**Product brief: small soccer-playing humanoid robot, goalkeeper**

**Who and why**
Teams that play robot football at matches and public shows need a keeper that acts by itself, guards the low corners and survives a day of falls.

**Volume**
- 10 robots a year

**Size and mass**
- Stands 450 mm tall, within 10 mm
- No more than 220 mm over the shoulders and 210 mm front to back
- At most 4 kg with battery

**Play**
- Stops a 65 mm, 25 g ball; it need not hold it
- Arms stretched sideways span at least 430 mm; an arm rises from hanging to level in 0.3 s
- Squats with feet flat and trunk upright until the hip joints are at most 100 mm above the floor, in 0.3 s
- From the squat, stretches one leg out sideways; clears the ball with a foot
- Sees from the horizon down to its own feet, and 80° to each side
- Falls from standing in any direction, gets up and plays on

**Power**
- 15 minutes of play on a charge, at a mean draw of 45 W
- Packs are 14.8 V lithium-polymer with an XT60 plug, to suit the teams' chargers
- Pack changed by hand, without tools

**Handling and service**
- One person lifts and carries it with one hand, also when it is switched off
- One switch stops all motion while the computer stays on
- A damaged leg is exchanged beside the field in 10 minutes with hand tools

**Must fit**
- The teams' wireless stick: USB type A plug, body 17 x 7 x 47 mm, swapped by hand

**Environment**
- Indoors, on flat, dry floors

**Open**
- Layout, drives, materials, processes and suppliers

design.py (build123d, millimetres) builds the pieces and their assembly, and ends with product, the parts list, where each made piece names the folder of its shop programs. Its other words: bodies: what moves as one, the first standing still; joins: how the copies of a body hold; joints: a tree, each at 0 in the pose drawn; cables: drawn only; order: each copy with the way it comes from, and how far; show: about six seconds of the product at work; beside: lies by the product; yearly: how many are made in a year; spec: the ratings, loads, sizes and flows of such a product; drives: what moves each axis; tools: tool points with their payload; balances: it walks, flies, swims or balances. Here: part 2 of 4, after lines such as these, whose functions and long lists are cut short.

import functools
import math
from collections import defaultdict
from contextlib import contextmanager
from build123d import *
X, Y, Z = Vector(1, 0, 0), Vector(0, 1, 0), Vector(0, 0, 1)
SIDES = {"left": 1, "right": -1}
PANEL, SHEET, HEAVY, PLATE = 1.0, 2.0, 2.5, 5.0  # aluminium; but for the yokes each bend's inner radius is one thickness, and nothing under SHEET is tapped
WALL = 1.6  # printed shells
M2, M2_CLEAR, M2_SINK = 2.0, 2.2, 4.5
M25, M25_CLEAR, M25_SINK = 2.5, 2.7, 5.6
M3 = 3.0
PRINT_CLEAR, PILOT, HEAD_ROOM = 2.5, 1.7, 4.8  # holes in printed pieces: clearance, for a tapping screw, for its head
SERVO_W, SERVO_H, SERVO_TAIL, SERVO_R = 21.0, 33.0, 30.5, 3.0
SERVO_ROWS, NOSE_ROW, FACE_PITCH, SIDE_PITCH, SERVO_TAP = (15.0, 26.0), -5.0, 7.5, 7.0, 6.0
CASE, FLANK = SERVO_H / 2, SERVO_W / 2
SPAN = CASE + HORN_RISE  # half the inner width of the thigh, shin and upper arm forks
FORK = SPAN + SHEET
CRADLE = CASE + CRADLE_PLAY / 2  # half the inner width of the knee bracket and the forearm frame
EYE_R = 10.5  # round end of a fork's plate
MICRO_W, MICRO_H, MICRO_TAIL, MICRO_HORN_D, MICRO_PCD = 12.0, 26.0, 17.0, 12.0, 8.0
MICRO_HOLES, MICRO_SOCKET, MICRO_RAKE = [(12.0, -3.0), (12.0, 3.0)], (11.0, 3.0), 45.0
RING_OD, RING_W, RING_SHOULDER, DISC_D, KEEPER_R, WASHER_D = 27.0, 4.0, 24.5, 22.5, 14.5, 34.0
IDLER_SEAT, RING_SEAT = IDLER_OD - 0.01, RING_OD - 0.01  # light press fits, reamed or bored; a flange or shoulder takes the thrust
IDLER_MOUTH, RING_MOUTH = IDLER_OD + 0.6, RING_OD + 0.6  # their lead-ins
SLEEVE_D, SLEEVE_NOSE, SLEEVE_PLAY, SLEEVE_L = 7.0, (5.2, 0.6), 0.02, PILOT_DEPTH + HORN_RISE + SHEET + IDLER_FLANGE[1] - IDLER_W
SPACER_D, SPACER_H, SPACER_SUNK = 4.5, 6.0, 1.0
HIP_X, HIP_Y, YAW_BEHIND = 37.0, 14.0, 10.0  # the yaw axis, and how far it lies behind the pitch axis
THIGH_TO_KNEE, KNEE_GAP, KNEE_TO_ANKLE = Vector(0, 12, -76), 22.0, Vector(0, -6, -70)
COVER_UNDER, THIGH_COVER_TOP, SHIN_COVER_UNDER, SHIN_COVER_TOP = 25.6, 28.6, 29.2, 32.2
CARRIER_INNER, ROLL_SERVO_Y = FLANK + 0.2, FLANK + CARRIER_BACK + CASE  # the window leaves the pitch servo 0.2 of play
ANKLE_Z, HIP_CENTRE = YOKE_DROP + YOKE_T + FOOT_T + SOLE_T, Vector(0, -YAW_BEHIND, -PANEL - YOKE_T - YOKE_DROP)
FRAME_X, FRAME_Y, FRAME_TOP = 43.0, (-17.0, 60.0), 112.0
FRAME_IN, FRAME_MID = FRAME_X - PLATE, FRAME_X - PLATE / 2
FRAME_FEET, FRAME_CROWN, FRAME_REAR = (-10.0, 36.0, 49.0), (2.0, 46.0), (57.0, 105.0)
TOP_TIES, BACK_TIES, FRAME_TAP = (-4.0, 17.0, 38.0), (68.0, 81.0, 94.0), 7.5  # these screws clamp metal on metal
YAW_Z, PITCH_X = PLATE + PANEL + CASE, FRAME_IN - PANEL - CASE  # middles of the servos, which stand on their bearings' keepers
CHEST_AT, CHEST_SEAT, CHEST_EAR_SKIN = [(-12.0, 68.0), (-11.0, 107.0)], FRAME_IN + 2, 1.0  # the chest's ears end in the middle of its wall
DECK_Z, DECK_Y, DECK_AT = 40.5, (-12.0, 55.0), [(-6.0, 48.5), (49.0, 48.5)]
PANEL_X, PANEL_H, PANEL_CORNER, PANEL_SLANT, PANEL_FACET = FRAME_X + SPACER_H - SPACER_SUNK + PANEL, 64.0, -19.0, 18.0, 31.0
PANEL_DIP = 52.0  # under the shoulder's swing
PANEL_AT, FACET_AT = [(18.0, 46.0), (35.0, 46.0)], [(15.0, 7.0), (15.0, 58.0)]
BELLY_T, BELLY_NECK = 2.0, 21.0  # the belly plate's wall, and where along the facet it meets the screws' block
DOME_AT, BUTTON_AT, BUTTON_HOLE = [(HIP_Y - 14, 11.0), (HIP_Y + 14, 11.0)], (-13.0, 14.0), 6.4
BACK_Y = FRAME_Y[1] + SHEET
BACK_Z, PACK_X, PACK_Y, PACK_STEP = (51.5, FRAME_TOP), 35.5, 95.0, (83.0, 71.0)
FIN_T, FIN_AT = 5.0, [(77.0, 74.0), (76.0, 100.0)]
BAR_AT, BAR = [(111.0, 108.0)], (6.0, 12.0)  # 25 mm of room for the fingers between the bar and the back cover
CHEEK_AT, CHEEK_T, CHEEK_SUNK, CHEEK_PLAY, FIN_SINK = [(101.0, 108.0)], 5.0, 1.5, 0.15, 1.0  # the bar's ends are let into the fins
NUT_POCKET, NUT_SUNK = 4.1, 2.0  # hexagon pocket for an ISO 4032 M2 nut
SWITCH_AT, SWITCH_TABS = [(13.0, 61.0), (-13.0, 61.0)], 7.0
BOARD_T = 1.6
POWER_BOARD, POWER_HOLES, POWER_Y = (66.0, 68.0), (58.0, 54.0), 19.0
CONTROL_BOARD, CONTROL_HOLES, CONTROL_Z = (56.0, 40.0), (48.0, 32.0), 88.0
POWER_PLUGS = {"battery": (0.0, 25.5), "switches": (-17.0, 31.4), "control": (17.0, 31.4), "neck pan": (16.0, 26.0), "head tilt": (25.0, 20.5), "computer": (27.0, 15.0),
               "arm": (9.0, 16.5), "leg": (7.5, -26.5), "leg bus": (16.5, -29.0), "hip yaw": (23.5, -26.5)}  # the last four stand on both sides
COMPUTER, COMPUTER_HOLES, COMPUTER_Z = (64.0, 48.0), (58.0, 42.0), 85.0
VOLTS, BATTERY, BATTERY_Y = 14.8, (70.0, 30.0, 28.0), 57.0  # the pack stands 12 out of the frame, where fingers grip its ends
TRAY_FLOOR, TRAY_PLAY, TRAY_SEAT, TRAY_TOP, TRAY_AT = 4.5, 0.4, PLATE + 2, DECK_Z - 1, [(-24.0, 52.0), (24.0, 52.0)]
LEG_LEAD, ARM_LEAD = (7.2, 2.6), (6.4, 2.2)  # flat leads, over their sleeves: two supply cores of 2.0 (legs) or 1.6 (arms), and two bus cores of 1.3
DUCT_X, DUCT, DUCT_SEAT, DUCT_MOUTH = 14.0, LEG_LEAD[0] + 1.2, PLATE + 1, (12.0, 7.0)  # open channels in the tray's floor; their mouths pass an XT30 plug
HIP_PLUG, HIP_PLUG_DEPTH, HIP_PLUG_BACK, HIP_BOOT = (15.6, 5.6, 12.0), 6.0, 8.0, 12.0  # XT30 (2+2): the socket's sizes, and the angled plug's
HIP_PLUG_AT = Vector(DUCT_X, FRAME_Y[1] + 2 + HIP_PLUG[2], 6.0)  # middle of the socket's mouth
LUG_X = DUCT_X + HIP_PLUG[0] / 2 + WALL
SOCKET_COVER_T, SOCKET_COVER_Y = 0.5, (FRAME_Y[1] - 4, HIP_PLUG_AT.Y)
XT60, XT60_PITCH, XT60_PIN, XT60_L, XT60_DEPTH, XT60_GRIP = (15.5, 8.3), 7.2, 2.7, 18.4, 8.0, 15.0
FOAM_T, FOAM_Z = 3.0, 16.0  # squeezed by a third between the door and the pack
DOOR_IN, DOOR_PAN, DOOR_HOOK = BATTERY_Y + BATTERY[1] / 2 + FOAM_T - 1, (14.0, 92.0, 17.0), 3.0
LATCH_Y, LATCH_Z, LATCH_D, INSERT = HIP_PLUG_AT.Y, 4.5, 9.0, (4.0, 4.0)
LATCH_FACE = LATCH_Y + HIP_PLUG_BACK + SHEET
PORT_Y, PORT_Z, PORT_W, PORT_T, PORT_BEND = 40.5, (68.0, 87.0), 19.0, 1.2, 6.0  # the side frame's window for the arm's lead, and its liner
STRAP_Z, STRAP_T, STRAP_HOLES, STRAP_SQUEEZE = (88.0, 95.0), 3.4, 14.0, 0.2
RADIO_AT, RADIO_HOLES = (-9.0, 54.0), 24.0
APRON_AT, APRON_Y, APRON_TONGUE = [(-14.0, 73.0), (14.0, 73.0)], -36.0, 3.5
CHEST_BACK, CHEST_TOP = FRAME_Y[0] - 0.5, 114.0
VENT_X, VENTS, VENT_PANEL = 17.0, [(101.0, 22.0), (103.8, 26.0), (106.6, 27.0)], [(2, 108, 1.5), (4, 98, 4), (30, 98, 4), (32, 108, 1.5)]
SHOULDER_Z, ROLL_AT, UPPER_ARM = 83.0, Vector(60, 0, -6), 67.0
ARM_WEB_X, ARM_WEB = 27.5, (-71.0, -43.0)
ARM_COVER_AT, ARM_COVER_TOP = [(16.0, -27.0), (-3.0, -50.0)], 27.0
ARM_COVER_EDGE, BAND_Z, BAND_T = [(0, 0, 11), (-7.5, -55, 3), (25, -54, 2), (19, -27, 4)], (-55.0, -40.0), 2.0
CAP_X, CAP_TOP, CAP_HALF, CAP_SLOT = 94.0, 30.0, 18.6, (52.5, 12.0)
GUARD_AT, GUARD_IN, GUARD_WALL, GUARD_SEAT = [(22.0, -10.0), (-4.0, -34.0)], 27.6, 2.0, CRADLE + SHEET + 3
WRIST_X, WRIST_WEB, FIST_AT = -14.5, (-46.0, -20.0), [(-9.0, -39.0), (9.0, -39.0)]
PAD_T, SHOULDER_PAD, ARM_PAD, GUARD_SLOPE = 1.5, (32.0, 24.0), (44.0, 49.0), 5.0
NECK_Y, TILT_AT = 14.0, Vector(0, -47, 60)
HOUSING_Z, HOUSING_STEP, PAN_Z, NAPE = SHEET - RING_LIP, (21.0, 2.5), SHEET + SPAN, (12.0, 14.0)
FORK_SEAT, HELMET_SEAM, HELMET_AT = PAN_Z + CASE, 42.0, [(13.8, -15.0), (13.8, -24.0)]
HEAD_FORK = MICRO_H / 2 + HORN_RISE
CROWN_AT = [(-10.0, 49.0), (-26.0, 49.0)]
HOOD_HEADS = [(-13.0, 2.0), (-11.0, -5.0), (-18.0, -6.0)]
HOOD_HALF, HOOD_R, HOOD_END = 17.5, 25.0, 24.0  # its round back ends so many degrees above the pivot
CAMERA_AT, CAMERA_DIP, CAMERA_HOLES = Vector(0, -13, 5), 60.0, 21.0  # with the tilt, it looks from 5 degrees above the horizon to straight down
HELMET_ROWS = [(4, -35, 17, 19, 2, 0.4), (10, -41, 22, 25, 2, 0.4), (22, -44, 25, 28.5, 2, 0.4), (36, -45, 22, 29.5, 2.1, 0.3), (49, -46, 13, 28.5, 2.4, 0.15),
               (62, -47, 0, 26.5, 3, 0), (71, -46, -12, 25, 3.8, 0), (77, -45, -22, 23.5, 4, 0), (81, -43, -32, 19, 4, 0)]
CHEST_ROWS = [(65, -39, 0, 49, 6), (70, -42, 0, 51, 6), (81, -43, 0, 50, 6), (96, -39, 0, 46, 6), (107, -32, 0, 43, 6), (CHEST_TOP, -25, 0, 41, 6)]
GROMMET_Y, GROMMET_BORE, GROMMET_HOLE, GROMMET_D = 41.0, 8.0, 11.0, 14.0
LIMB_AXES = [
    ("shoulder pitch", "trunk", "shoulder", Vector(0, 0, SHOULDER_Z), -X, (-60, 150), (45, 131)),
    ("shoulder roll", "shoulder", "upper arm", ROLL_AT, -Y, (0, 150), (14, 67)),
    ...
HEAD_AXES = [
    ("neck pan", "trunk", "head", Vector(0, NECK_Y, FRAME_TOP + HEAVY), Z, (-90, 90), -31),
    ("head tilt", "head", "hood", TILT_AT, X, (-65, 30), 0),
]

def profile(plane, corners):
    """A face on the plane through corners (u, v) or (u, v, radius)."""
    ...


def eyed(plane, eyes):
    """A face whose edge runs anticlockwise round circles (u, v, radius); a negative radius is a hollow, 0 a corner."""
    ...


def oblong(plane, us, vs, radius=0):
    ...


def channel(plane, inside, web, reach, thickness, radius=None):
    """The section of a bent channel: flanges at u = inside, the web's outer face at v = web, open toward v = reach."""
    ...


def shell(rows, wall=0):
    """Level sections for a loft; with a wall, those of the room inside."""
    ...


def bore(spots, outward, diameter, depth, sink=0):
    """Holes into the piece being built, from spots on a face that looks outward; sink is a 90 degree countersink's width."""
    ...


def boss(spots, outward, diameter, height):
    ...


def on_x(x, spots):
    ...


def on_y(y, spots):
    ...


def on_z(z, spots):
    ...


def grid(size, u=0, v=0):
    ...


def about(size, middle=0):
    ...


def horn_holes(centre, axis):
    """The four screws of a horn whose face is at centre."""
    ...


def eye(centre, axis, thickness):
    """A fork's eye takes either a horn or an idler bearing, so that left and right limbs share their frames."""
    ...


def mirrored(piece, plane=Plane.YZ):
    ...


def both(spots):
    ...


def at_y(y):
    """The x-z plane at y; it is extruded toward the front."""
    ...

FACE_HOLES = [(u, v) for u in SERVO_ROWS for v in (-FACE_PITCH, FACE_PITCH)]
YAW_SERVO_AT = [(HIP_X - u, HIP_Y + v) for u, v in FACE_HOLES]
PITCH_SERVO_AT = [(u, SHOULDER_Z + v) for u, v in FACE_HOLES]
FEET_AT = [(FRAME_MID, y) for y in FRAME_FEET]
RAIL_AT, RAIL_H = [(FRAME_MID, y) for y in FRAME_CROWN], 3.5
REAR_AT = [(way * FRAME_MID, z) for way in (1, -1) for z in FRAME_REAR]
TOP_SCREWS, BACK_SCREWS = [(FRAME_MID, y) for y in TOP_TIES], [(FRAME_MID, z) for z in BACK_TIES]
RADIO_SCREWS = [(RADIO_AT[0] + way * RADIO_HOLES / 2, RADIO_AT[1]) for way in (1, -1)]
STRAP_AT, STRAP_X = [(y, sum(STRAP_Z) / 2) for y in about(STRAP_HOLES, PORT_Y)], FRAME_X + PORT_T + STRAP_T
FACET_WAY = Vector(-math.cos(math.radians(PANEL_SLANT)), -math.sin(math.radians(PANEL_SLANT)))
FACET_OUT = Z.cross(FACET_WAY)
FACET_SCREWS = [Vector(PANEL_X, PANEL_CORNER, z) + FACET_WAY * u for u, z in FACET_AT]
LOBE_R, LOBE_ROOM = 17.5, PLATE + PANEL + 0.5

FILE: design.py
FIN_X, CHEEK_X = PACK_X + FIN_T, PACK_X + CHEEK_SUNK


def make_pelvis():
    half, (front, back) = FRAME_X + 2, FRAME_Y
    side = [(half - 4, front + 4, 4), (half + 5, HIP_Y - 20.5, -5), (HIP_X, HIP_Y, LOBE_R), (half + 5, HIP_Y + 20.5, -5), (half - 4, back - 4, 4)]
    with BuildPart() as part:
        extrude(eyed(Plane.XY, side + [(-u, v, r) for u, v, r in side[::-1]]), PLATE)
        hips = on_z(PLATE, both([(HIP_X, HIP_Y)]))
        bore(hips, Z, RING_SEAT, RING_W, RING_MOUTH)
        bore(hips, Z, RING_SHOULDER, PLATE)
        bore(on_z(0, both(YAW_SERVO_AT)), -Z, M2_CLEAR, PLATE, M2_SINK)
        bore(on_z(0, both(FEET_AT)), -Z, M25_CLEAR, PLATE, M25_SINK)
        bore(on_z(0, TRAY_AT), -Z, M2, PLATE)
        for us, vs in (((-24, 24), (-12, -1)), ((-31, -15), (33, 44)), ((15, 31), (33, 44))):  # for lightness
            extrude(oblong(Plane.XY, us, vs, 4), PLATE, mode=Mode.SUBTRACT)
    return part.part


def make_side_frame():
    """Carries the shoulder's pitch servo and bearing, and arches over the hip's yaw servo."""
    (front, back), inner = FRAME_Y, Plane.YZ.offset(FRAME_IN)
    with BuildPart() as part:
        extrude(profile(inner, [(front, PLATE, 1), (-3, PLATE, 1), (-3, 41, 4), (31, 41, 4), (31, PLATE, 1), (back, PLATE, 1), (back, FRAME_TOP, 1), (front, FRAME_TOP, 2)]), PLATE)
        for us, vs in (((-4, 50), (54, 64)), (about(PORT_W, PORT_Y), PORT_Z), ((38, 50), (16, 40))):
            extrude(oblong(inner, us, vs, 4), PLATE, mode=Mode.SUBTRACT)
        shoulder = on_x(FRAME_IN, [(0, SHOULDER_Z)])
        bore(shoulder, -X, RING_SEAT, RING_W, RING_MOUTH)
        bore(shoulder, -X, RING_SHOULDER, PLATE)
        bore(on_x(FRAME_X, PITCH_SERVO_AT + DECK_AT), X, M2_CLEAR, PLATE, M2_SINK)
        bore(on_x(FRAME_X, CHEST_AT), X, PRINT_CLEAR, PLATE)
        bore(on_x(FRAME_X, CHEST_AT), X, 5, FRAME_X - CHEST_SEAT)
        bore(on_x(FRAME_X, PANEL_AT + STRAP_AT), X, M2, PLATE)
        bore(on_x(FRAME_X, PANEL_AT), X, 5, SPACER_SUNK)
        bore(on_z(PLATE, FEET_AT), -Z, M25, FRAME_TAP)
        bore(on_z(FRAME_TOP, RAIL_AT + TOP_SCREWS), Z, M2, FRAME_TAP)
        bore(on_y(back, [(FRAME_MID, z) for z in FRAME_REAR + BACK_TIES]), Y, M2, FRAME_TAP)
    return part.part


def make_side_frame_mirrored():
    return mirrored(make_side_frame())


def make_lead_liner():
    """Lines the side frame's window, and leads the arm's lead over a round saddle to its strap. Drawn about the window's middle"""
    (low, high), face, inner = PORT_Z, FRAME_X + PORT_T, Plane.YZ.offset(FRAME_IN)
    root = STRAP_Z[0] - PORT_BEND
    with BuildPart() as part:
        extrude(oblong(inner, about(PORT_W - 0.4), (low + 0.2, high - 0.2), 3.8), PLATE)
        extrude(oblong(inner.offset(PLATE), about(PORT_W + 3), (low - 1.5, STRAP_Z[1] + 3), 2), PORT_T)
        extrude(oblong(inner, about(PORT_W - 0.4 - 2 * PORT_T), (low + 0.2 + PORT_T, root), 2.6), PLATE + PORT_T, mode=Mode.SUBTRACT)
        saddle = [(FRAME_IN, root), (face, root, PORT_BEND), (face, STRAP_Z[1]), (face + 1, STRAP_Z[1]), (face + 1, root - 2), (FRAME_IN, root - 2)]
        extrude(profile(Plane.XZ, saddle), ARM_LEAD[0] / 2 + 1, both=True, mode=Mode.SUBTRACT)
        bore(on_x(face, [(y - PORT_Y, z) for y, z in STRAP_AT]), X, PRINT_CLEAR, PORT_T)
    return part.part


def make_lead_strap():
    """Clamps the arm's lead on the liner where it leaves the trunk; its groove is shallower than the lead, and flares at the top"""
    (low, high), face = STRAP_Z, FRAME_X + PORT_T
    floor = face + ARM_LEAD[1] - STRAP_SQUEEZE
    with BuildPart() as part:
        extrude(oblong(Plane.YZ.offset(face), about(PORT_W + 3), STRAP_Z, 2), STRAP_T)
        groove = [(face, low), (floor, low), (floor, high - 1.5, 3), (floor + 0.6, high), (face, high)]
        extrude(profile(Plane.XZ, groove), ARM_LEAD[0] / 2 + 0.3, both=True, mode=Mode.SUBTRACT)
        bore(on_x(STRAP_X, [(y - PORT_Y, z) for y, z in STRAP_AT]), X, M2_CLEAR, STRAP_T, M2_SINK)
    return part.part


def make_top_plate():
    top = FRAME_TOP + HEAVY
    with BuildPart() as part:
        extrude(oblong(Plane.XY.offset(FRAME_TOP), about(2 * FRAME_X + 1.6), FRAME_Y, 2), HEAVY)
        neck = Vector(0, NECK_Y, top)
        bore([neck], Z, 7, HEAVY)
        bore(horn_holes(neck, Z) + on_z(top, both(RAIL_AT)), Z, M2_CLEAR, HEAVY)
        bore(on_z(top, both(TOP_SCREWS)), Z, M2_CLEAR, HEAVY, M2_SINK)
        bore(on_z(top, RADIO_SCREWS), Z, M2, HEAVY)
        bore([Vector(0, GROMMET_Y, top)], Z, GROMMET_HOLE, HEAVY)
        extrude(oblong(Plane.XY.offset(FRAME_TOP), about(9, RADIO_AT[0]), about(5, RADIO_AT[1]), 2), HEAVY, mode=Mode.SUBTRACT)  # way for the radio's lead
    return part.part


def make_shoulder_rail():
    """The rounded rail along the top of the trunk."""
    seat, outer = FRAME_TOP + HEAVY, FRAME_X + 0.6
    with BuildPart() as part:
        extrude(profile(at_y(FRAME_Y[1]), [(26, seat), (outer, seat), (outer, seat + RAIL_H, 2.5), (31, seat + RAIL_H, 8)]), FRAME_Y[1] - FRAME_Y[0])
        extrude(profile(Plane.YZ.offset(20), [(FRAME_Y[0], seat), (FRAME_Y[1], seat), (FRAME_Y[1], seat + 4, 3), (-8, seat + 4, 10), (FRAME_Y[0], seat + 1.2)]), 30, mode=Mode.INTERSECT)
        bore(on_z(seat + RAIL_H, RAIL_AT), Z, PRINT_CLEAR, RAIL_H)
        extrude([oblong(Plane.XY.offset(seat + 1.5), (x - HEAD_ROOM / 2, x + 6), about(HEAD_ROOM, y), 2) for x, y in RAIL_AT], RAIL_H, mode=Mode.SUBTRACT)
        extrude(oblong(Plane.XY.offset(seat), (outer - 6, outer + 3), (FRAME_Y[0] - 3, FRAME_Y[0] + 5), 2.5), RAIL_H, mode=Mode.SUBTRACT)  # notch at the front end
    return part.part


def make_shoulder_rail_mirrored():
    return mirrored(make_shoulder_rail())


def make_deck():
    """Cross member between the side frames; it carries the power board."""
    with BuildPart() as part:
        extrude(channel(at_y(DECK_Y[1]), (SHEET - FRAME_IN, FRAME_IN - SHEET), DECK_Z, DECK_Z + 12, SHEET), DECK_Y[1] - DECK_Y[0])
        for way in (1, -1):
            bore(on_x(way * FRAME_IN, DECK_AT), X * way, M2, SHEET)
        bore(on_z(DECK_Z, grid(POWER_HOLES, 0, POWER_Y)), -Z, M2, SHEET)
        for us, vs in (((-26, 26), (-20, 5)), ((-20, 20), (13, 31)), ((-10, 10), (39, 60))):  # room for the sockets under the board, and lightness
            extrude(oblong(Plane.XY.offset(DECK_Z), us, vs, 3), SHEET, mode=Mode.SUBTRACT)
    return part.part


def make_back_plate():
    with BuildPart() as part:
        extrude(oblong(at_y(BACK_Y), about(2 * FRAME_X + 2), BACK_Z, 2), SHEET)
        bore(on_y(BACK_Y, REAR_AT), Y, M2_CLEAR, SHEET)
        bore(on_y(BACK_Y, both(BACK_SCREWS)), Y, M2_CLEAR, SHEET, M2_SINK)
        bore(on_y(BACK_Y, grid(CONTROL_HOLES, 0, CONTROL_Z) + grid(COMPUTER_HOLES, 0, COMPUTER_Z)), Y, M2, SHEET)
        extrude(oblong(at_y(BACK_Y), (-26, 26), (54.5, 67), 3), SHEET, mode=Mode.SUBTRACT)  # way for the leads
    return part.part


def make_battery_door():
    """Two tongues hook behind the back plate, and one thumb screw closes it. Its box covers the pack, its pan the plug and leads, and its sill keeps the legs' plugs home"""
    (pan, rear, low), top, face = DOOR_PAN, BACK_Z[0] - 0.5, DOOR_IN + SHEET
    half, roof = BATTERY[0] / 2 + 1, PLATE + TRAY_FLOOR + BATTERY[2] + DOOR_HOOK + 1
    sill, sill_roof = LUG_X + 0.5, PLATE + TRAY_FLOOR + DOOR_HOOK + 0.5
    with BuildPart() as part:
        extrude(oblong(at_y(BACK_Y), about(2 * PANEL_X - 3), (0, top), 2), SHEET)
        extrude(oblong(at_y(face), about(2 * (half + WALL)), (0, roof + WALL), 3), face - BACK_Y)
        extrude(profile(Plane.YZ, [(BACK_Y, low), (rear, low, 14), (rear, top), (BACK_Y, top)]), pan, both=True)
        extrude(profile(Plane.YZ, [(BACK_Y, 0), (LATCH_FACE, 0), (LATCH_FACE, sill_roof + WALL, 3), (BACK_Y, sill_roof + WALL)]), sill + WALL, both=True)
        extrude(oblong(at_y(DOOR_IN), (-half, half), (WALL, roof), 1.5), DOOR_IN - FRAME_Y[1], mode=Mode.SUBTRACT)
        extrude(profile(Plane.YZ, [(FRAME_Y[1], low + WALL), (rear - WALL, low + WALL, 14 - WALL), (rear - WALL, top), (FRAME_Y[1], top)]), pan - WALL, both=True, mode=Mode.SUBTRACT)
        extrude(oblong(Plane.XY, (-sill, sill), (FRAME_Y[1] - 3, LATCH_Y + HIP_PLUG_BACK + 0.3), 1), sill_roof, mode=Mode.SUBTRACT)  # open below for the legs' leads
        latch = Vector(0, LATCH_FACE, LATCH_Z)
        boss([latch + Z * 0.1], -Y, LATCH_D - 0.4, LATCH_FACE - LATCH_Y)
        bore([latch], Y, M3 + 0.5, LATCH_FACE - LATCH_Y)
        bore([latch], Y, *INSERT)
        y, tip = FRAME_Y[1], BACK_Z[0] + DOOR_HOOK
        for way in (1, -1):
            extrude(profile(Plane.YZ.offset(way * 27), [(y, top - 7), (y, tip - 1), (y - 0.8, tip), (y - 2.4, tip), (y - 2.4, top - 4)]), way * 9)
        with BuildSketch(at_y(face)):  # vents
            with Locations((-25, 29), (25, 29)), GridLocations(6, 1, 3, 1):
                SlotOverall(16, 2.5, rotation=90)
        extrude(amount=SHEET, mode=Mode.SUBTRACT)
    return part.part


def make_battery_tray():
    """A sleeve that keeps the pack off the metal. The legs' leads lie in its floor, and its lug carries their sockets and takes the door's thumb screw."""
    front, half, seat, high = BATTERY_Y - BATTERY[1] / 2, BATTERY[0] / 2 + TRAY_PLAY, PLATE + TRAY_FLOOR, BATTERY[2] + 2 * TRAY_PLAY
    mouth, lug, sockets = FRAME_Y[1] - 0.5, FRAME_Y[1] + 0.2, (-DUCT_X, DUCT_X)
    with BuildPart() as part:
        extrude(oblong(Plane.XY.offset(PLATE), about(2 * (half + WALL)), (front - WALL, mouth), 1), TRAY_TOP - PLATE)
        extrude(oblong(Plane.XY.offset(seat), (-half, half), (front, FRAME_Y[1])), high, mode=Mode.SUBTRACT)
        extrude(profile(Plane.YZ, [(mouth - 1, PLATE), (lug, PLATE), (lug, 0), (LATCH_Y, 0), (LATCH_Y, seat), (mouth - 1, seat)]), LUG_X, both=True)
        extrude(oblong(Plane.XY.offset(seat), (-LUG_X, LUG_X), SOCKET_COVER_Y), -SOCKET_COVER_T, mode=Mode.SUBTRACT)
        bore([Vector(0, LATCH_Y, LATCH_Z)], Y, INSERT[0], INSERT[1] + 0.8)
        extrude([oblong(at_y(LATCH_Y), about(DUCT, x), (DUCT_SEAT, seat + 1), 0.8) for x in sockets], LATCH_Y - front, mode=Mode.SUBTRACT)
        extrude([oblong(at_y(front + 4), about(DUCT_MOUTH[0], x), (DUCT_SEAT, DUCT_SEAT + DUCT_MOUTH[1]), 0.8) for x in sockets], 4 + WALL, mode=Mode.SUBTRACT)
        extrude([oblong(at_y(LATCH_Y), about(HIP_PLUG[0] + 0.4, x), (HIP_PLUG_AT.Z - HIP_PLUG[1] / 2, seat + 1)) for x in sockets], HIP_PLUG[2], mode=Mode.SUBTRACT)
        bore(on_z(TRAY_SEAT, TRAY_AT), Z, PRINT_CLEAR, TRAY_SEAT - PLATE, M2_SINK)  # the heads lie well below the pack
        bore(on_z(TRAY_TOP, TRAY_AT), Z, HEAD_ROOM, TRAY_TOP - TRAY_SEAT)
    return part.part


def make_socket_cover():
    """Lies flush in the tray's floor, between the pack and the hip sockets with their solder cups"""
    with BuildPart() as part:
        extrude(oblong(Plane.XY, about(2 * LUG_X - 0.6), (SOCKET_COVER_Y[0] + 0.3, SOCKET_COVER_Y[1]), 1), -SOCKET_COVER_T)
    return part.part


def make_battery_pad():
    with BuildPart() as part:
        extrude(oblong(Plane.XY, about(64), about(5), 1), FOAM_T)
    return part.part


def make_power_board():
    with BuildPart() as part:
        extrude(oblong(Plane.XY, about(POWER_BOARD[0]), about(POWER_BOARD[1]), 2), BOARD_T)
        bore(on_z(BOARD_T, grid(POWER_HOLES)), Z, M2_CLEAR, BOARD_T)
        bore(on_z(BOARD_T, [(u, POWER_PLUGS["battery"][1]) for u in about(XT60_PITCH)]), Z, XT60_PIN, BOARD_T)
    return part.part


def make_control_board():
    with BuildPart() as part:
        extrude(oblong(Plane.XY, about(CONTROL_BOARD[0]), about(CONTROL_BOARD[1]), 2), BOARD_T)
        bore(on_z(BOARD_T, grid(CONTROL_HOLES)), Z, M2_CLEAR, BOARD_T)
    return part.part


def make_side_panel():
    """One sheet for the flank and the slanted front facet."""
    corner = Vector(PANEL_X, PANEL_CORNER)
    tip, inner = corner + FACET_WAY * PANEL_FACET, corner - (X + FACET_OUT) * (PANEL / (1 + X.dot(FACET_OUT)))
    inner_tip = tip - FACET_OUT * PANEL
    with BuildPart() as part:
        extrude(profile(Plane.XY, [(PANEL_X, 68), (PANEL_X - PANEL, 68), (inner.X, inner.Y, PANEL), (inner_tip.X, inner_tip.Y), (tip.X, tip.Y), (corner.X, corner.Y, 2 * PANEL)]), PANEL_H)
        facet = Plane(Vector(PANEL_X, PANEL_CORNER), FACET_WAY, -FACET_OUT)
        extrude(profile(Plane.YZ, [(-40, 0), (HIP_Y - 18, 0), (HIP_Y - 18, LOBE_ROOM, 1), (HIP_Y + 18, LOBE_ROOM, 1), (HIP_Y + 18, 0), (61, 0, 3), (67, PANEL_H, 3), (32, PANEL_H, 3), (20, PANEL_DIP, 3), (-40, PANEL_DIP)]), 60, mode=Mode.INTERSECT)
        extrude(profile(facet, [(3, PANEL_DIP - 1), (PANEL_FACET, PANEL_DIP - 1), (PANEL_FACET, PANEL_H), (3, PANEL_H, 1)]), PANEL, dir=-FACET_OUT)
        bore(on_x(PANEL_X, PANEL_AT), X, M2_CLEAR, PANEL)
        bore(on_x(PANEL_X, DOME_AT), X, PRINT_CLEAR, PANEL)
        bore(on_x(PANEL_X, [BUTTON_AT]), X, BUTTON_HOLE, PANEL)
        bore(FACET_SCREWS, FACET_OUT, PRINT_CLEAR, PANEL)
    return part.part


def make_side_panel_mirrored():
    return mirrored(make_side_panel())


def make_belly_plate():
    """Ties the two facets together behind the apron"""
    root = Vector(PANEL_X, PANEL_CORNER) - FACET_OUT * PANEL
    a, b = root + FACET_WAY * 4.5, root + FACET_WAY * (PANEL_FACET + 2)
    neck = root + FACET_WAY * BELLY_NECK - FACET_OUT * BELLY_T
    side = [(b.X, b.Y), (a.X, a.Y), (a.X, FRAME_Y[0] - 0.3), (a.X - 15, FRAME_Y[0] - 0.3), (neck.X, neck.Y), (b.X, b.Y + BELLY_T)]
    with BuildPart() as part:
        extrude(profile(Plane.XY.offset(1), side + [(-u, v) for u, v in side[::-1]]), PANEL_H - 1)
        extrude(oblong(Plane.XY.offset(1), about(12), (APRON_Y + 1, b.Y + 1), 1), 8)  # backs the apron against a knock
        for way in (1, -1):
            bore([Vector(way * s.X, s.Y, s.Z) for s in FACET_SCREWS], Vector(way * FACET_OUT.X, FACET_OUT.Y), PILOT, 8)
    return part.part


def make_hip_dome():
    """Covers the yaw bearing where it stands out of the flank; drawn about the yaw axis."""
    flank, out = PANEL_X - HIP_X, 12
    with BuildPart() as part:
        loft(shell([(z, -half, half, flank + deep, 2.6) for z, half, deep in ((0, 25, out), (8, 24.5, out - 0.5), (16, 21, out - 4), (23, 12, 0.5))]))
        extrude(oblong(Plane.XY, (flank, 40), about(60)), 30, mode=Mode.INTERSECT)
        bore([Vector()], -Z, 2 * LOBE_R + 1, LOBE_ROOM)
        bore(on_x(flank, [(y - HIP_Y, z) for y, z in DOME_AT]), -X, PILOT, 6.2)
    return part.part


def make_chest():
    low, front = CHEST_ROWS[0][0], min(row[1] for row in CHEST_ROWS)
    with BuildPart() as part:
        loft(shell(CHEST_ROWS))
        loft(shell([(low - 1, *CHEST_ROWS[0][1:]), *CHEST_ROWS[1:-1], (CHEST_TOP - WALL, -26, *CHEST_ROWS[-1][2:])], 2), mode=Mode.SUBTRACT)
        extrude(oblong(Plane.XY, about(120), (CHEST_BACK, 30)), 130, mode=Mode.SUBTRACT)
        for way in (1, -1):  # room for the shoulder and the upper arm to turn
            bore(on_x(way * (FRAME_X + 0.3), [(0, SHOULDER_Z)]), -X * way, 60, 10)
            bore(on_x(way * (FRAME_X + 4), [(0, SHOULDER_Z)]), -X * way, 66, 10)
        with BuildPart(mode=Mode.PRIVATE) as recess:  # the vents lie in two sunk panels
            extrude([profile(at_y(-24), [(way * x, z, r) for x, z, r in VENT_PANEL]) for way in (1, -1)], 20)
            loft(shell(CHEST_ROWS, 0.7), mode=Mode.SUBTRACT)
        add(recess.part, mode=Mode.SUBTRACT)
        with BuildSketch(at_y(-24)):
            for z, length in VENTS:
                with Locations((-VENT_X, z), (VENT_X, z)):
                    SlotOverall(length, 1.4)
        extrude(amount=20, mode=Mode.SUBTRACT)
        for way in (1, -1):  # notches in the upper corners
            extrude(oblong(Plane.YZ.offset(way * (FRAME_IN + 0.5)), (CHEST_BACK - 4.5, 0), (108.5, 111), 1.2), way * 8, mode=Mode.SUBTRACT)
        with BuildPart(mode=Mode.PRIVATE) as ears:  # for the side screws; each runs into the wall with its whole section
            for way in (1, -1):
                for y, z in CHEST_AT:
                    ear = Plane.YZ.offset(way * FRAME_IN)
                    extrude(profile(ear, [(front, z - 3), (y + 3.5, z - 3, 2), (y + 3.5, z + 3, 2), (front, z + 3)]), -way * 5)
            loft(shell(CHEST_ROWS, CHEST_EAR_SKIN), mode=Mode.INTERSECT)
        add(ears.part)
        for way in (1, -1):
            bore(on_x(way * FRAME_IN, CHEST_AT), X * way, PILOT, 5)
        boss(on_y(APRON_Y, APRON_AT), -Y, 6, 5.5)
        bore(on_y(APRON_Y, APRON_AT), Y, PILOT, 5.1)
    return part.part


def make_collar():
    with BuildPart() as part:
        extrude(profile(Plane.XY, [(-39, CHEST_BACK, 1), (-39, -37, 8), (0, -41, 150), (39, -37, 8), (39, CHEST_BACK, 1)]), PAD_T)
    return part.part

def make_apron():
    """Hangs by its tongue from the chest."""
    low, top, back = CHEST_ROWS[0][0], APRON_AT[0][1] + 4, APRON_Y + APRON_TONGUE
    front = [(-39.5, low - 0.3), (-39.4, 30, 200), (-38, -22)]
    with BuildPart() as part:
        extrude(profile(Plane.YZ, front + [(-35.4, -22), (-36.8, 30, 200), (-36.8, low - 0.3)]), 30, both=True)
        extrude(profile(at_y(0), [(-28, low), (-19, -21, 18), (19, -21, 18), (28, low)]), 50, mode=Mode.INTERSECT)
        extrude(profile(Plane.YZ, [(-38, low - 25), (back, low - 4), (back, top), (APRON_Y, top), (APRON_Y, low - 1), (-38, low - 1)]), 21, both=True)
        bore(on_y(back, APRON_AT), Y, PRINT_CLEAR, APRON_TONGUE)
        bore(on_y(back, APRON_AT), Y, HEAD_ROOM, APRON_TONGUE - 2)
    return part.part


def make_back_cover():
    """Covers the computer, and steps in above the switches to leave room at the carry bar."""
    (step_y, step_z), (low, top) = PACK_STEP, BACK_Z

    def side(wall):
        return profile(Plane.YZ, [(BACK_Y, low + wall), (PACK_Y - wall, low + wall, 1.8 - wall), (PACK_Y - wall, step_z - wall, 1.8 - wall), (step_y - wall, step_z - wall, 1 + wall),
                                  (step_y - wall, top - 12 - wall / 4, 4), (step_y - 5.5 - wall * 0.6, top - wall, 3 - wall), (BACK_Y, top - wall)])

    with BuildPart() as part:
        extrude(side(0), PACK_X, both=True)
        extrude(side(WALL), PACK_X - WALL, both=True, mode=Mode.SUBTRACT)
        for way in (1, -1):
            extrude([oblong(at_y(BACK_Y + HEAVY), sorted((way * (PACK_X - 1), way * (FRAME_X + 1))), about(10, z), 0.8) for z in FRAME_REAR], HEAVY)
            boss(on_x(way * (PACK_X - 1), FIN_AT), -X * way, 6, 9)
            bore(on_x(way * PACK_X, FIN_AT), X * way, PILOT, 10)
        bore(on_y(BACK_Y + HEAVY, REAR_AT), Y, PRINT_CLEAR, HEAVY)
        with BuildSketch(at_y(PACK_Y)):
            with Locations(*SWITCH_AT):
                Rectangle(19.4, 13.1)
        extrude(amount=WALL, mode=Mode.SUBTRACT)
        with BuildSketch(at_y(step_y)):
            with Locations((0, 86)), GridLocations(6, 1, 9, 1):
                SlotOverall(22, 2.5, rotation=90)
        extrude(amount=WALL, mode=Mode.SUBTRACT)
        for z, y, length in ((low, 80, 20), (top - WALL, 70, 10)):
            with BuildSketch(Plane.XY.offset(z)):
                with Locations((0, y)), GridLocations(6, 1, 9, 1):
                    SlotOverall(length, 2.5, rotation=90)
            extrude(amount=WALL, mode=Mode.SUBTRACT)
    return part.part


def cheek(x, grow=0):
    """The outline of the carry bar's end, and of its pocket in the fin."""
    return eyed(Plane.YZ.offset(x), [(y, z, r + grow) for y, z, r in ((110, 110, 5.5), (*CHEEK_AT[0], 5), (93, 93, 4), (108, 93, 4))])


def make_fin():
    """Takes a fall on the back, and stands on the back plate over the side frame."""
    low, high = FRAME_REAR[0] + 6, FRAME_REAR[1] - 7
    with BuildPart() as part:
        extrude(eyed(Plane.YZ.offset(PACK_X), [(109, 110, 9), (73, 103, 5), (BACK_Y + 2, high - 2, 2), (BACK_Y + 2, low + 2, 2), (103, 85, 21)]), FIN_T)
        chamfer(part.edges().group_by(Axis.X)[0] + part.edges().group_by(Axis.X)[-1], 1.2)
        extrude(cheek(PACK_X, CHEEK_PLAY), CHEEK_SUNK, mode=Mode.SUBTRACT)
        bore(on_x(FIN_X, FIN_AT + BAR_AT + CHEEK_AT), X, PRINT_CLEAR, FIN_T)
        bore(on_x(FIN_X, FIN_AT + BAR_AT + CHEEK_AT), X, HEAD_ROOM, FIN_SINK)
        extrude(eyed(Plane.YZ.offset(FIN_X), [(97, 96, 0.5), (68, 90, 0.5)]), -0.5, mode=Mode.SUBTRACT)  # crease
    return part.part


def make_fin_mirrored():
    return mirrored(make_fin())


def make_carry_bar():
    """Its cheeks take the robot's weight and moment in the fins' pockets; a screw and a through bolt hold each one in."""
    (y, z), = BAR_AT
    with BuildPart() as part:
        extrude(oblong(Plane.YZ, about(BAR[0], y), about(BAR[1], z), 2.5), PACK_X, both=True)
        for way in (1, -1):
            extrude(cheek(way * CHEEK_X), -way * CHEEK_T)
            bore(on_x(way * CHEEK_X, BAR_AT), X * way, PILOT, 12)
            bore(on_x(way * CHEEK_X, CHEEK_AT), X * way, PRINT_CLEAR, CHEEK_T)
            with BuildSketch(Plane.YZ.offset(way * (CHEEK_X - CHEEK_T))), Locations(*CHEEK_AT):
                RegularPolygon(NUT_POCKET / 2, 6, major_radius=False)
            extrude(amount=way * NUT_SUNK, mode=Mode.SUBTRACT)
    return part.part


# ---------------------------------------------------------------- arms

BRACKET_X, BRACKET_SEAT = FRAME_X + PANEL, ROLL_AT.Z - FLANK
BRACKET_W, BRACKET_TOP = 28.0, 13.5
ROLL_SERVO_AT = [(ROLL_AT.X + u, v) for u in (NOSE_ROW, SERVO_ROWS[1]) for v in (-SIDE_PITCH, SIDE_PITCH)]
CAP_AT, CAP_SEAT = [(ROLL_AT.X + SERVO_ROWS[0], v) for v in (-SIDE_PITCH, SIDE_PITCH)], ROLL_AT.Z + FLANK
SHOULDER_PAD_Z = 3.5
WRIST_SCREWS = [(FACE_PITCH, -SERVO_ROWS[0]), (FACE_PITCH, -SERVO_ROWS[1])]
GUARD_TOP, GUARD_TIP = Vector(34, 0, 4), -114.0
GUARD_WAY = Vector(-math.sin(math.radians(GUARD_SLOPE)), 0, -math.cos(math.radians(GUARD_SLOPE)))
GUARD_OUT, GUARD_KNEE = GUARD_WAY.cross(Y), GUARD_TOP + GUARD_WAY * 55


def make_shoulder_bracket():
    """A milled angle, on which the whole arm hangs"""
    end, low, face = ROLL_AT.X + SERVO_TAIL, BRACKET_SEAT - PLATE, BRACKET_X + PLATE
    with BuildPart() as part:
        extrude(profile(Plane.XZ, [(BRACKET_X, BRACKET_TOP, 1), (BRACKET_X, low, 4), (end, low, 2), (end, BRACKET_SEAT, 1), (face, BRACKET_SEAT, 3.5), (face, BRACKET_TOP, 2)]), BRACKET_W / 2, both=True)
        bore([X * face], X, 7, PLATE)
        bore(horn_holes(X * face, X), X, M2_CLEAR, PLATE, M2_SINK)
        bore(on_z(low, ROLL_SERVO_AT), -Z, M2_CLEAR, PLATE)
    return part.part


def make_shoulder_cap():
    """Open below and toward the trunk; the round swelling follows the upper arm's swing."""
    inner, pivot = BRACKET_X + 0.5, (ROLL_AT.X, ROLL_AT.Z)
    hem = [(inner, -3), (CAP_X - 20, -8), (CAP_X, -10)]
    with BuildPart() as part:
        extrude(profile(Plane.XZ, [*hem, (CAP_X, 17.5, 2), (CAP_X - 11, CAP_TOP, 3), (inner + 12, CAP_TOP - 3, 14), (inner, 15, 6)]), CAP_HALF, both=True)
        chamfer([e for e in part.edges() if abs(abs(e.center().Y) - CAP_HALF) < 0.01 and e.center().Z > 0], 1.2)
        with BuildPart(mode=Mode.PRIVATE) as swelling:
            with BuildSketch(Plane.XZ):
                with Locations(pivot):
                    Circle(28)
            extrude(amount=SPAN - 0.7, both=True)
            fillet(swelling.edges().filter_by(GeomType.CIRCLE), 2)
            extrude(profile(Plane.XZ, [*hem, (CAP_X, 35), (inner + 12, 35), (inner + 1.5, 13)]), SPAN, both=True, mode=Mode.INTERSECT)
        add(swelling.part)
        extrude(profile(Plane.XZ, [(inner - 1, -20), (CAP_X - 2, -20), (CAP_X - 2, 16.5), (CAP_X - 12, CAP_TOP - 2.5), (inner + 13, CAP_TOP - 6, 10), (inner + 4, 14), (inner - 1, 14)]), CASE + 0.4, both=True, mode=Mode.SUBTRACT)
        extrude(eyed(Plane.XZ, [(*pivot, 11.5), (pivot[0], pivot[1] - 10, 11.5)]), SPAN, both=True, mode=Mode.SUBTRACT)
        slot = oblong(Plane.XY.offset(CAP_SEAT), (inner - 4, CAP_SLOT[0] + ARM_LEAD[0] / 2 + 1), about(7, CAP_SLOT[1]), 3)
        extrude(slot, CAP_TOP, mode=Mode.SUBTRACT)  # way in for the arm's lead
        boss(on_z(CAP_SEAT, CAP_AT), Z, 8, CAP_TOP - CAP_SEAT - 2)
        bore(on_z(CAP_TOP, CAP_AT), Z, PRINT_CLEAR, CAP_TOP - CAP_SEAT)
        bore(on_z(CAP_TOP, CAP_AT), Z, HEAD_ROOM, CAP_TOP - CAP_SEAT - 2)
    return part.part


def make_shoulder_cap_mirrored():
    return mirrored(make_shoulder_cap())


def make_shoulder_pad():
    with BuildPart() as part:
        extrude(oblong(Plane.XY, about(SHOULDER_PAD[0]), about(SHOULDER_PAD[1]), 1.5), PAD_T)
    return part.part


def make_arm_pad():
    with BuildPart() as part:
        extrude(oblong(Plane.XY, about(ARM_PAD[0]), about(ARM_PAD[1]), 4), PAD_T)
        extrude(oblong(Plane.XY, about(10), about(5, ARM_PAD[1] / 2), 1), PAD_T, mode=Mode.SUBTRACT)
    return part.part


def make_upper_arm_frame():
    (low, high), root = ARM_WEB, ARM_WEB_X - 5
    with BuildPart() as part:
        extrude(channel(Plane((0, 0, 0), Y, -Z), (-SPAN, SPAN), ARM_WEB_X, -20, SHEET), 100, both=True)
        extrude(eyed(Plane.XZ, [(0, 0, EYE_R), (0, -UPPER_ARM, EYE_R), (root, low, 0), (ARM_WEB_X, low, 0), (ARM_WEB_X, high, 0), (root, high, 0), (*ARM_COVER_AT[0], 4)]), FORK, both=True, mode=Mode.INTERSECT)
        for way in (1, -1):
            for z in (0, -UPPER_ARM):
                eye(Vector(0, way * FORK, z), Y * way, SHEET)
            bore(on_y(way * FORK, ARM_COVER_AT), Y * way, M2, SHEET)
            bore(on_y(way * FORK, [(17, -63)]), Y * way, 3, SHEET)
    return part.part


def make_arm_cover():
    """The front cover of the left upper arm, with the round cap of the elbow."""
    seat, elbow = at_y(-FORK), Vector(0, -FORK, -UPPER_ARM)
    with BuildPart() as part:
        extrude(eyed(seat, ARM_COVER_EDGE), ARM_COVER_TOP - FORK)
        chamfer(part.edges().group_by(Axis.Y)[0], 1)
        extrude(profile(at_y(0.5 - ARM_COVER_TOP), [(-13, -14), (-13, -60), (11, -60)]), 1, mode=Mode.SUBTRACT)  # crease
        with BuildPart(mode=Mode.PRIVATE) as cap:
            boss([elbow], -Y, 23, ARM_COVER_TOP - FORK)
            chamfer(cap.edges().group_by(Axis.Y)[0], 1)
        add(cap.part)
        bore(on_y(-ARM_COVER_TOP, [(-5, -23), (1.5, -53)]), -Y, 1.5, 1.5)  # small holes on either side of the crease
        bore([-Y * FORK, elbow], Y, 19, COVER_UNDER - FORK)
        bore(on_y(-ARM_COVER_TOP, ARM_COVER_AT), -Y, HEAD_ROOM, 0.5)
        bore(on_y(0.5 - ARM_COVER_TOP, ARM_COVER_AT), -Y, M2_CLEAR, ARM_COVER_TOP - FORK, M2_SINK)
    return part.part


def make_arm_cover_mirrored():
    return mirrored(make_arm_cover())


def make_arm_band():
    """Bridges the two covers across the outside of the upper arm."""
    (low, high), face, half = BAND_Z, ARM_WEB_X + BAND_T, ARM_COVER_TOP
    side = [(face, half, 2), (ARM_WEB_X - 7, half), (ARM_WEB_X - 7, FORK + 0.2), (ARM_WEB_X, FORK + 0.2, 2)]
    with BuildPart() as part:
        extrude(profile(Plane.XY.offset(low), side + [(x, -y, *rest) for x, y, *rest in side[::-1]]), high - low)
        extrude(eyed(at_y(0), [(x, z, r + 0.3) for x, z, r in ARM_COVER_EDGE]), half, both=True, mode=Mode.SUBTRACT)
        extrude(oblong(Plane.YZ.offset(ARM_WEB_X), about(30), (high - 2, high + 2), 1), BAND_T, mode=Mode.SUBTRACT)
    return part.part


def make_forearm_frame():
    low, high = WRIST_WEB
    with BuildPart() as part:
        extrude(channel(Plane((0, 0, 0), Y, -Z), (-CRADLE, CRADLE), WRIST_X, 30, SHEET), 60, both=True)
        extrude(profile(Plane.XZ, [(WRIST_X, low), (8, low, 3), (26, -22, 4), (26, -6, 3), (12, -6, 2), (2, -12.5, 2), (-3, high, 2), (WRIST_X, high)]), SPAN, both=True, mode=Mode.INTERSECT)
        for way in (1, -1):
            bore(on_y(way * (CRADLE + SHEET), WRIST_SCREWS), Y * way, M2_CLEAR, SHEET)
            bore(on_y(way * (CRADLE + SHEET), GUARD_AT), Y * way, M2, SHEET)
        bore(on_x(WRIST_X, FIST_AT), -X, PRINT_CLEAR, SHEET)
    return part.part


def make_guard():
    """Side plates, two rails and an end bar round an open window."""
    top, knee, tip, half, t = GUARD_TOP, GUARD_KNEE, GUARD_TIP, GUARD_IN + GUARD_WALL, GUARD_WALL
    side = [(half, 12), (half, -14, 40), (25.5, -44, 100), (22.5, tip, 2)]
    inside = [(y - t, *rest) for y, *rest in side[:-1]] + [(19.5, tip + 4, 2)]
    across = lambda edge: profile(Plane.YZ, edge + [(-y, *rest) for y, *rest in edge[::-1]])
    with BuildPart() as part:
        extrude(profile(Plane.XZ, [(top.X, top.Z, 2), (17, 8, 8), (-8, -24, 10), (-11, -40, 2), (8, -52, 2), (6, tip, 2), (18, tip, 3), (knee.X, knee.Z, 30)]), half + 1, both=True)
        extrude(across(side), 40, both=True, mode=Mode.INTERSECT)
        back = [f for f in part.faces() if f.normal_at().X > 0.95]
        fillet([e for f in back for e in f.edges() if abs(e.center().Y) > 20], 1)  # blend round both side plates
        with BuildPart(mode=Mode.PRIVATE) as room:
            extrude(profile(Plane.XZ, [(top.X - 3, 12), (-20, 12), (-20, tip + 4), (15, tip + 4), (knee.X - 3, knee.Z)]), half, both=True)
            extrude(across(inside), 40, both=True, mode=Mode.INTERSECT)
        add(room.part, mode=Mode.SUBTRACT)
        extrude(across([(19, -56, 3), (14.5, tip + 8, 3)]), 40, dir=X, mode=Mode.SUBTRACT)
        with BuildPart(mode=Mode.PRIVATE) as rim:  # a step along the inner edge of the side plates and rails
            extrude(profile(Plane.XZ, [(-14, -36), (9.8, -51, 3), (8, tip + 7), (-14, tip + 7)]), half + 1, both=True)
            extrude(across([(y - 0.5, *rest) for y, *rest in side]), 40, both=True, mode=Mode.SUBTRACT)
        add(rim.part, mode=Mode.SUBTRACT)
        extrude(oblong(Plane(top + GUARD_WAY * 3.4, Y, GUARD_OUT), about(9), about(1.8), 0.5), -4, mode=Mode.SUBTRACT)  # slot in the pad's notch
        with BuildPart(mode=Mode.PRIVATE) as posts:
            for way in (1, -1):
                boss(on_y(way * (CRADLE + SHEET), GUARD_AT), Y * way, 7, half - CRADLE - SHEET)
            extrude(across([(y - t / 2, *rest) for y, *rest in side]), 40, both=True, mode=Mode.INTERSECT)
        add(posts.part)
        for way in (1, -1):
            bore(on_y(way * half, GUARD_AT), Y * way, PRINT_CLEAR, half - CASE)
            bore(on_y(way * half, GUARD_AT), Y * way, HEAD_ROOM, half - GUARD_SEAT)
            bore(on_y(way * half, [(7, tip + 7)]), Y * way, 4, half - 21)  # notch at the tip
    return part.part


def make_fist():
    """The thumb lies across the inner front."""
    rows = [(-79, -7, 5, 5, 2.2), (-76, -14, 12, 11, 2.3), (-69, -19, 18, 15.5, 2.5), (-58, -21, 21, 17, 2.8), (WRIST_WEB[0] - 0.5, -20, 20, 16, 3.2)]
    with BuildPart() as part:
        loft(shell(rows))
        with BuildPart(mode=Mode.PRIVATE) as thumb:
            extrude(oblong(Plane.YZ.offset(-21), (-21.5, 3), (-65, -52), 5.5), 16)
            fillet(thumb.edges().group_by(Axis.X)[0] + thumb.edges().group_by(Axis.X)[-1], 5)
        with BuildPart(mode=Mode.PRIVATE) as crease:  # between the fingers and the ball of the thumb
            extrude(eyed(at_y(0), [(-6, -66.5, 0.6), (11, -57, 0.6)]), 30)
            loft(shell(rows, 0.8), mode=Mode.SUBTRACT)
        add(crease.part, mode=Mode.SUBTRACT)
        add(thumb.part)
        extrude(oblong(Plane.XY.offset(WRIST_WEB[0] - 1), (WRIST_X + SHEET, 2), about(26), 2), 12)  # wrist
        bore(on_x(WRIST_X + SHEET, FIST_AT), -X, PILOT, 6)
    return part.part


def make_fist_mirrored():
    return mirrored(make_fist())


# ---------------------------------------------------------------- head

PAN_SERVO_AT = [(v, -u) for u, v in FACE_HOLES]
MICRO_WAY = Vector(0, math.cos(math.radians(MICRO_RAKE)), math.sin(math.radians(MICRO_RAKE)))  # the tilt servo's tail, in the hood
MICRO_SCREWS = [MICRO_WAY * u + X.cross(MICRO_WAY) * v - X * HOOD_HALF for u, v in MICRO_HOLES]
TILT_SCREWS = [(TILT_AT.Y - MICRO_WAY.Z * r, TILT_AT.Z + MICRO_WAY.Y * r) for r in about(MICRO_PCD)]
CAMERA_WAY = Vector(0, -math.cos(math.radians(CAMERA_DIP)), -math.sin(math.radians(CAMERA_DIP)))
CAMERA_SCREWS = [CAMERA_AT + X * (way * CAMERA_HOLES / 2) for way in (1, -1)]


@functools.cache
def head_skin():
    """Helmet, crown, face and eyes are all cut from this shell."""
    with BuildPart() as part:
        loft(shell(HELMET_ROWS))
        inner = [(3, *HELMET_ROWS[0][1:]), *HELMET_ROWS[1:-3], (70, *HELMET_ROWS[-3][1:]), (76, *HELMET_ROWS[-2][1:])]
        loft(shell(inner, 2), mode=Mode.SUBTRACT)
    return part.part


def face_room():
    with BuildPart() as part:
        extrude(profile(Plane.YZ, [(-60, 0), (-17, 0), (-26, 21, 2), (-19, 36.5), (-60, 36.5)]), 40, both=True)
        extrude(profile(at_y(-20), [(-20, 38), (-9.5, 27), (-5, 21, 5), (5, 21, 5), (9.5, 27), (20, 38)]), 50, mode=Mode.SUBTRACT)  # the helmet's nose guard
    return part.part


def eye_room(inset=0):
    slant = 1.5 * inset
    with BuildPart() as part:
        extrude(profile(Plane.YZ, [(-60, 23 + inset), (-31 - inset / 2, 22 + inset, 9 - inset), (-22.5 - slant, 36.5 - inset), (-60, 36.5 - inset)]), 40)
        extrude(profile(at_y(-20), [(9.5 + slant, 27), (15 + slant, 21), (40, 21), (40, 38), (20 + slant, 38)]), 50, mode=Mode.INTERSECT)
    return part.part


def make_helmet():
    with BuildPart() as part:
        add(head_skin())
        split(bisect_by=Plane.XY.offset(HELMET_SEAM), keep=Keep.BOTTOM)
        add(face_room(), mode=Mode.SUBTRACT)
        with BuildPart(mode=Mode.PRIVATE) as deck:  # hangs under the head frame, round the pan servo
            extrude(shell([(FORK_SEAT, *HELMET_ROWS[3][1:])], 1.6)[0], 1.4, dir=-Z)
            boss(on_z(FORK_SEAT, both(HELMET_AT)), -Z, 5.5, 6)
            extrude(oblong(Plane.XY, about(SERVO_W + 1), (-SERVO_TAIL - 0.5, 0), SERVO_R), FORK_SEAT, mode=Mode.SUBTRACT)
            extrude(oblong(Plane.XY, about(70), (-11, 30)), FORK_SEAT, mode=Mode.SUBTRACT)
        add(deck.part)
        bore(on_z(FORK_SEAT, both(HELMET_AT)), Z, PILOT, 6)
        seam = Plane.XY.offset(HELMET_ROWS[2][0])  # the line round the nape
        extrude(oblong(seam, about(70), (-28, 30)).cut(shell(HELMET_ROWS[2:3], 0.5)[0]), 0.6, dir=Z, mode=Mode.SUBTRACT)
        extrude(oblong(at_y(30), about(NAPE[0]), (0, NAPE[1]), 2), 20, mode=Mode.SUBTRACT)  # notch in the nape
        extrude(oblong(Plane.XY, about(60), (-2, 30)), HOUSING_Z + PLATE + 0.5, mode=Mode.SUBTRACT)  # the rim steps up behind, over the neck's housing
    return part.part


def make_face():
    with BuildPart() as part:
        add(head_skin())
        add(face_room(), mode=Mode.INTERSECT)
        add([eye_room(), eye_room().mirror(Plane.YZ)], mode=Mode.SUBTRACT)
    return part.part


def make_eye():
    with BuildPart() as rim:  # the lens stands inside a sunk rim
        extrude(oblong(Plane.XY.offset(20), (0, 40), (-60, -20)), 20)
        add(eye_room(1.3), mode=Mode.SUBTRACT)
        loft(shell(HELMET_ROWS, 0.4), mode=Mode.SUBTRACT)
    with BuildPart() as part:
        add(head_skin())
        add(eye_room(), mode=Mode.INTERSECT)
        add(rim.part, mode=Mode.SUBTRACT)
    return part.part


def make_eye_mirrored():
    return mirrored(make_eye())


def make_crown():
    mouth, tilt = HEAD_FORK + SHEET + 0.5, (TILT_AT.Y, TILT_AT.Z)
    seam = Plane((0, -20, 57), X, Vector(0, -0.3, 1))  # the line between the crown's two tiers
    with BuildPart() as part:
        add(head_skin())
        rim = section(head_skin(), seam, mode=Mode.PRIVATE).face().outer_wire()
        root = Face(Wire([Edge.make_spline([p + (seam.origin - p).normalized() * 0.6 for p in rim.positions([k / 28 for k in range(28)])], periodic=True)]))
        extrude(oblong(seam, about(90), about(90)).cut(root), 0.8, dir=seam.z_dir, mode=Mode.SUBTRACT)
        extrude(eyed(Plane.YZ, [(*tilt, HOOD_R + 2), (tilt[0], 30, 16)]), mouth, both=True, mode=Mode.SUBTRACT)
        extrude(eyed(Plane.YZ, [(*tilt, 7.5), (tilt[0] - 10, tilt[1], 7.5)]), 30, both=True, mode=Mode.SUBTRACT)
        for way in (1, -1):
            boss(on_x(way * (HEAD_FORK + SHEET), CROWN_AT), X * way, 7, 7)
            bore(on_x(way * 32, CROWN_AT), X * way, PRINT_CLEAR, 14)
            bore(on_x(way * 32, CROWN_AT), X * way, HEAD_ROOM, 32 - HEAD_FORK - SHEET - 3)
        split(bisect_by=Plane.XY.offset(HELMET_SEAM + 0.5), keep=Keep.TOP)
    return part.part


def make_head_frame():
    """Stands on the pan servo and reaches out of the crown to the hood's pivot."""
    tilt, outer, root = (TILT_AT.Y, TILT_AT.Z), HEAD_FORK + SHEET, FORK_SEAT + 5
    with BuildPart() as part:
        extrude(channel(Plane.XZ, (-HEAD_FORK, HEAD_FORK), FORK_SEAT, 80, SHEET), 70, both=True)
        extrude(eyed(Plane.YZ, [(*tilt, 7), (-54, 51, 3), (-49, 46.5, 2), (-31, root, 0), (-31, FORK_SEAT, 0), (-9, FORK_SEAT, 0), (-9, root, 0), (*CROWN_AT[0], 3.5)]), outer, both=True, mode=Mode.INTERSECT)
        bore(on_z(FORK_SEAT, PAN_SERVO_AT), -Z, M2_CLEAR, SHEET)
        bore(on_z(FORK_SEAT, both(HELMET_AT)), -Z, PRINT_CLEAR, SHEET)
        bore(on_x(-outer, [tilt]), -X, IDLER_SEAT, SHEET, IDLER_MOUTH)
        bore(on_x(outer, TILT_SCREWS), X, M2_CLEAR, SHEET)
        for way in (1, -1):
            bore(on_x(way * outer, CROWN_AT), X * way, M2, SHEET)
            bore(on_x(way * outer, [(-52, 50.5), (-47, 48), (-41, 49.5), (-35, 48)]), X * way, 2.5, SHEET)
    return part.part


def make_hood():
    """Drawn about its pivot. It is open below for the lens and the servo, and its round back runs into the crown as it looks up."""
    end = Vector(HOOD_R, 0).rotate(Axis.Z, HOOD_END)
    with BuildPart() as outside:
        extrude(eyed(Plane.YZ, [(0, 0, HOOD_R), (-8.5, 22, 3), (-20.5, 8.5, 4), (-23, -3, 2), (-17.5, -24, 2)]), HOOD_HALF, both=True)
        extrude(profile(Plane.YZ, [(-40, 40), (-40, 13), (-18, -12, 2), (0, -7, 4), (12, -5, 6), (end.X, end.Y), (40, end.Y), (40, 40)]), HOOD_HALF, both=True, mode=Mode.INTERSECT)
        fillet([e for e in outside.edges() if abs(abs(e.center().X) - HOOD_HALF) < 0.01], 1.2)
    seats = [spot - CAMERA_WAY * 2 for spot in CAMERA_SCREWS]
    with BuildPart() as part:
        add(outside.part)
        with BuildPart(mode=Mode.PRIVATE) as room:
            extrude(eyed(Plane.YZ, [(0, 0, HOOD_R - WALL), (-8.5, 22, 3 - WALL), (-20.5, 8.5, 4 - WALL), (-23, -3, 2 - WALL), (-20, -24, 2)]), HOOD_HALF - WALL, both=True)
            extrude(oblong(Plane.YZ, (-30, 0), (-20, -4)), HOOD_HALF - WALL, both=True)
            with Locations(*[Plane(seat, z_dir=-CAMERA_WAY).location for seat in seats]):  # the camera's two posts
                Cylinder(2.5, 25, align=(Align.CENTER, Align.CENTER, Align.MIN), mode=Mode.SUBTRACT)
        add(room.part, mode=Mode.SUBTRACT)
        extrude(oblong(at_y(-24.3), about(26), (-10, 3), 3), 10, mode=Mode.SUBTRACT)  # sunk panel and notch above the lens
        extrude(oblong(at_y(-20), about(14), (-10, -0.5), 2), 10, mode=Mode.SUBTRACT)
        extrude(oblong(Plane(-X * MICRO_H / 2, MICRO_WAY, X), (-MICRO_W / 2, MICRO_TAIL), about(MICRO_W), 3), MICRO_H / 2 - HOOD_HALF + 1)  # seat of the servo
        extrude(eyed(Plane.YZ, [(0, 0, MICRO_HORN_D / 2 + 0.5), (0, -20, MICRO_HORN_D / 2 + 0.5)]), HOOD_HALF, mode=Mode.SUBTRACT)
        bore([-X * HOOD_HALF], -X, SLEEVE_D + 0.5, 5)
        bore(MICRO_SCREWS, -X, M2_CLEAR, 5, M2_SINK)
        bore(seats, CAMERA_WAY, PILOT, 6.5)
        extrude(oblong(at_y(HOOD_R + 1), about(20), (0, end.Y + 4.5), 2), 10, mode=Mode.SUBTRACT)  # the leads pass under its back when it looks up
        extrude([oblong(at_y(-20), about(2, x), (-10, -2.6), 0.6) for x in (-14.4, -10, 10, 14.4)], 10, mode=Mode.SUBTRACT)  # notches along the lip
        for way in (1, -1):  # sunk screw heads; the frame that they hold is printed in one with the hood
            with BuildSketch(Plane.YZ.offset(way * HOOD_HALF)):
                with Locations(*HOOD_HEADS):
                    Circle(2.3)
                    Circle(1.6, mode=Mode.SUBTRACT)
                    Rectangle(2, 0.6)
                    Rectangle(0.6, 2)
            extrude(amount=-way * 0.6, mode=Mode.SUBTRACT)
    return part.part


# ---------------------------------------------------------------- the pose

def sided(vector, s):
    """A vector of the left side, on side s."""
    return Vector(s * vector.X, vector.Y, vector.Z)


def link_of(side, name):
    return name if name == "trunk" else f"{side} {name}"


AXES = HEAD_AXES + [(f"{side} {name}", link_of(side, on), link_of(side, moves), sided(at, s), sided(way, s) * s, span, angles[s < 0])
                    for side, s in SIDES.items() for name, on, moves, at, way, span, angles in LIMB_AXES]


def pose():
    frames = {"trunk": Location()}
    for _, on, moves, at, way, _, angle in AXES:
        frames[moves] = frames[on] * Location(at, way, angle)
    floor = Location((0, 0, ANKLE_Z)) * frames["left foot"].inverse()
    return {link: floor * frame for link, frame in frames.items()}


FRAMES = pose()


def point(link, spot):
    return list((FRAMES[link] * Location(Vector(spot))).position)


def direction(link, way):
    return list(Vector(point(link, way)) - FRAMES[link].position)


# ---------------------------------------------------------------- copies, in the order in which they go together

# Screws and pins that go into metal are set with a low-strength threadlocker, which is not listed as a join
# The socket that each servo's plug takes, of its two: link, servo's middle, output, tail, and the way that the socket looks
PLUGGED = {"hip yaw": ("trunk", Vector(HIP_X, HIP_Y, YAW_Z), -Z, -X, -Y), "hip roll": ("hip", Y * ROLL_SERVO_Y, Y, Z, X), "hip pitch": ("hip", Vector(), X, Z, Y),
           "upper knee": ("knee", Vector(), X, -Y, Z), "lower knee": ("knee", -Z * KNEE_GAP, X, -Y, -Z),
           "ankle pitch": ("ankle", Vector(), X, -Z, Y), "ankle roll": ("ankle", Y * ROLL_SERVO_Y, Y, -Z, X),
           "shoulder pitch": ("trunk", Vector(PITCH_X, 0, SHOULDER_Z), X, Y, Z), "shoulder roll": ("shoulder", ROLL_AT, -Y, X, Z), "elbow": ("forearm", Vector(), -Y, -Z, -X),
           "neck pan": ("head", Z * PAN_Z, -Z, -Y, X), "head tilt": ("hood", Vector(), X, MICRO_WAY, MICRO_WAY.cross(X))}
places, bodies, joins, benches = defaultdict(list), {"trunk": []}, [], [[]]
motors = {}


def copy(piece, link, at=(0, 0, 0), up=Z, along=None):
    """A copy of the piece on a link, with its origin, z and x as given."""
    along = along or (X if abs(up.X) < 0.5 else Y)
    places[piece].append(FRAMES[link] * Plane(Vector(at), along - up * along.dot(up), up).location)
    name = f"{piece}-{len(places[piece])}"
    bodies.setdefault(link, []).append(name)
    return name


def step(names, link, way, travel=40):
    """way is the direction that they come from, or a list of moves from their place outward."""
    moves = {"path": [direction(link, move) for move in way]} if isinstance(way, list) else {"from": direction(link, way), "travel": travel}
    benches[-1].append({"put": names, **moves})


def put(piece, link, way, at=(0, 0, 0), up=Z, along=None, travel=60):
    name = copy(piece, link, at, up, along)
    step([name], link, way, travel)
    return name


def screws(piece, link, spots, outward):
    step([copy(piece, link, spot, outward) for spot in spots], link, outward, 20)
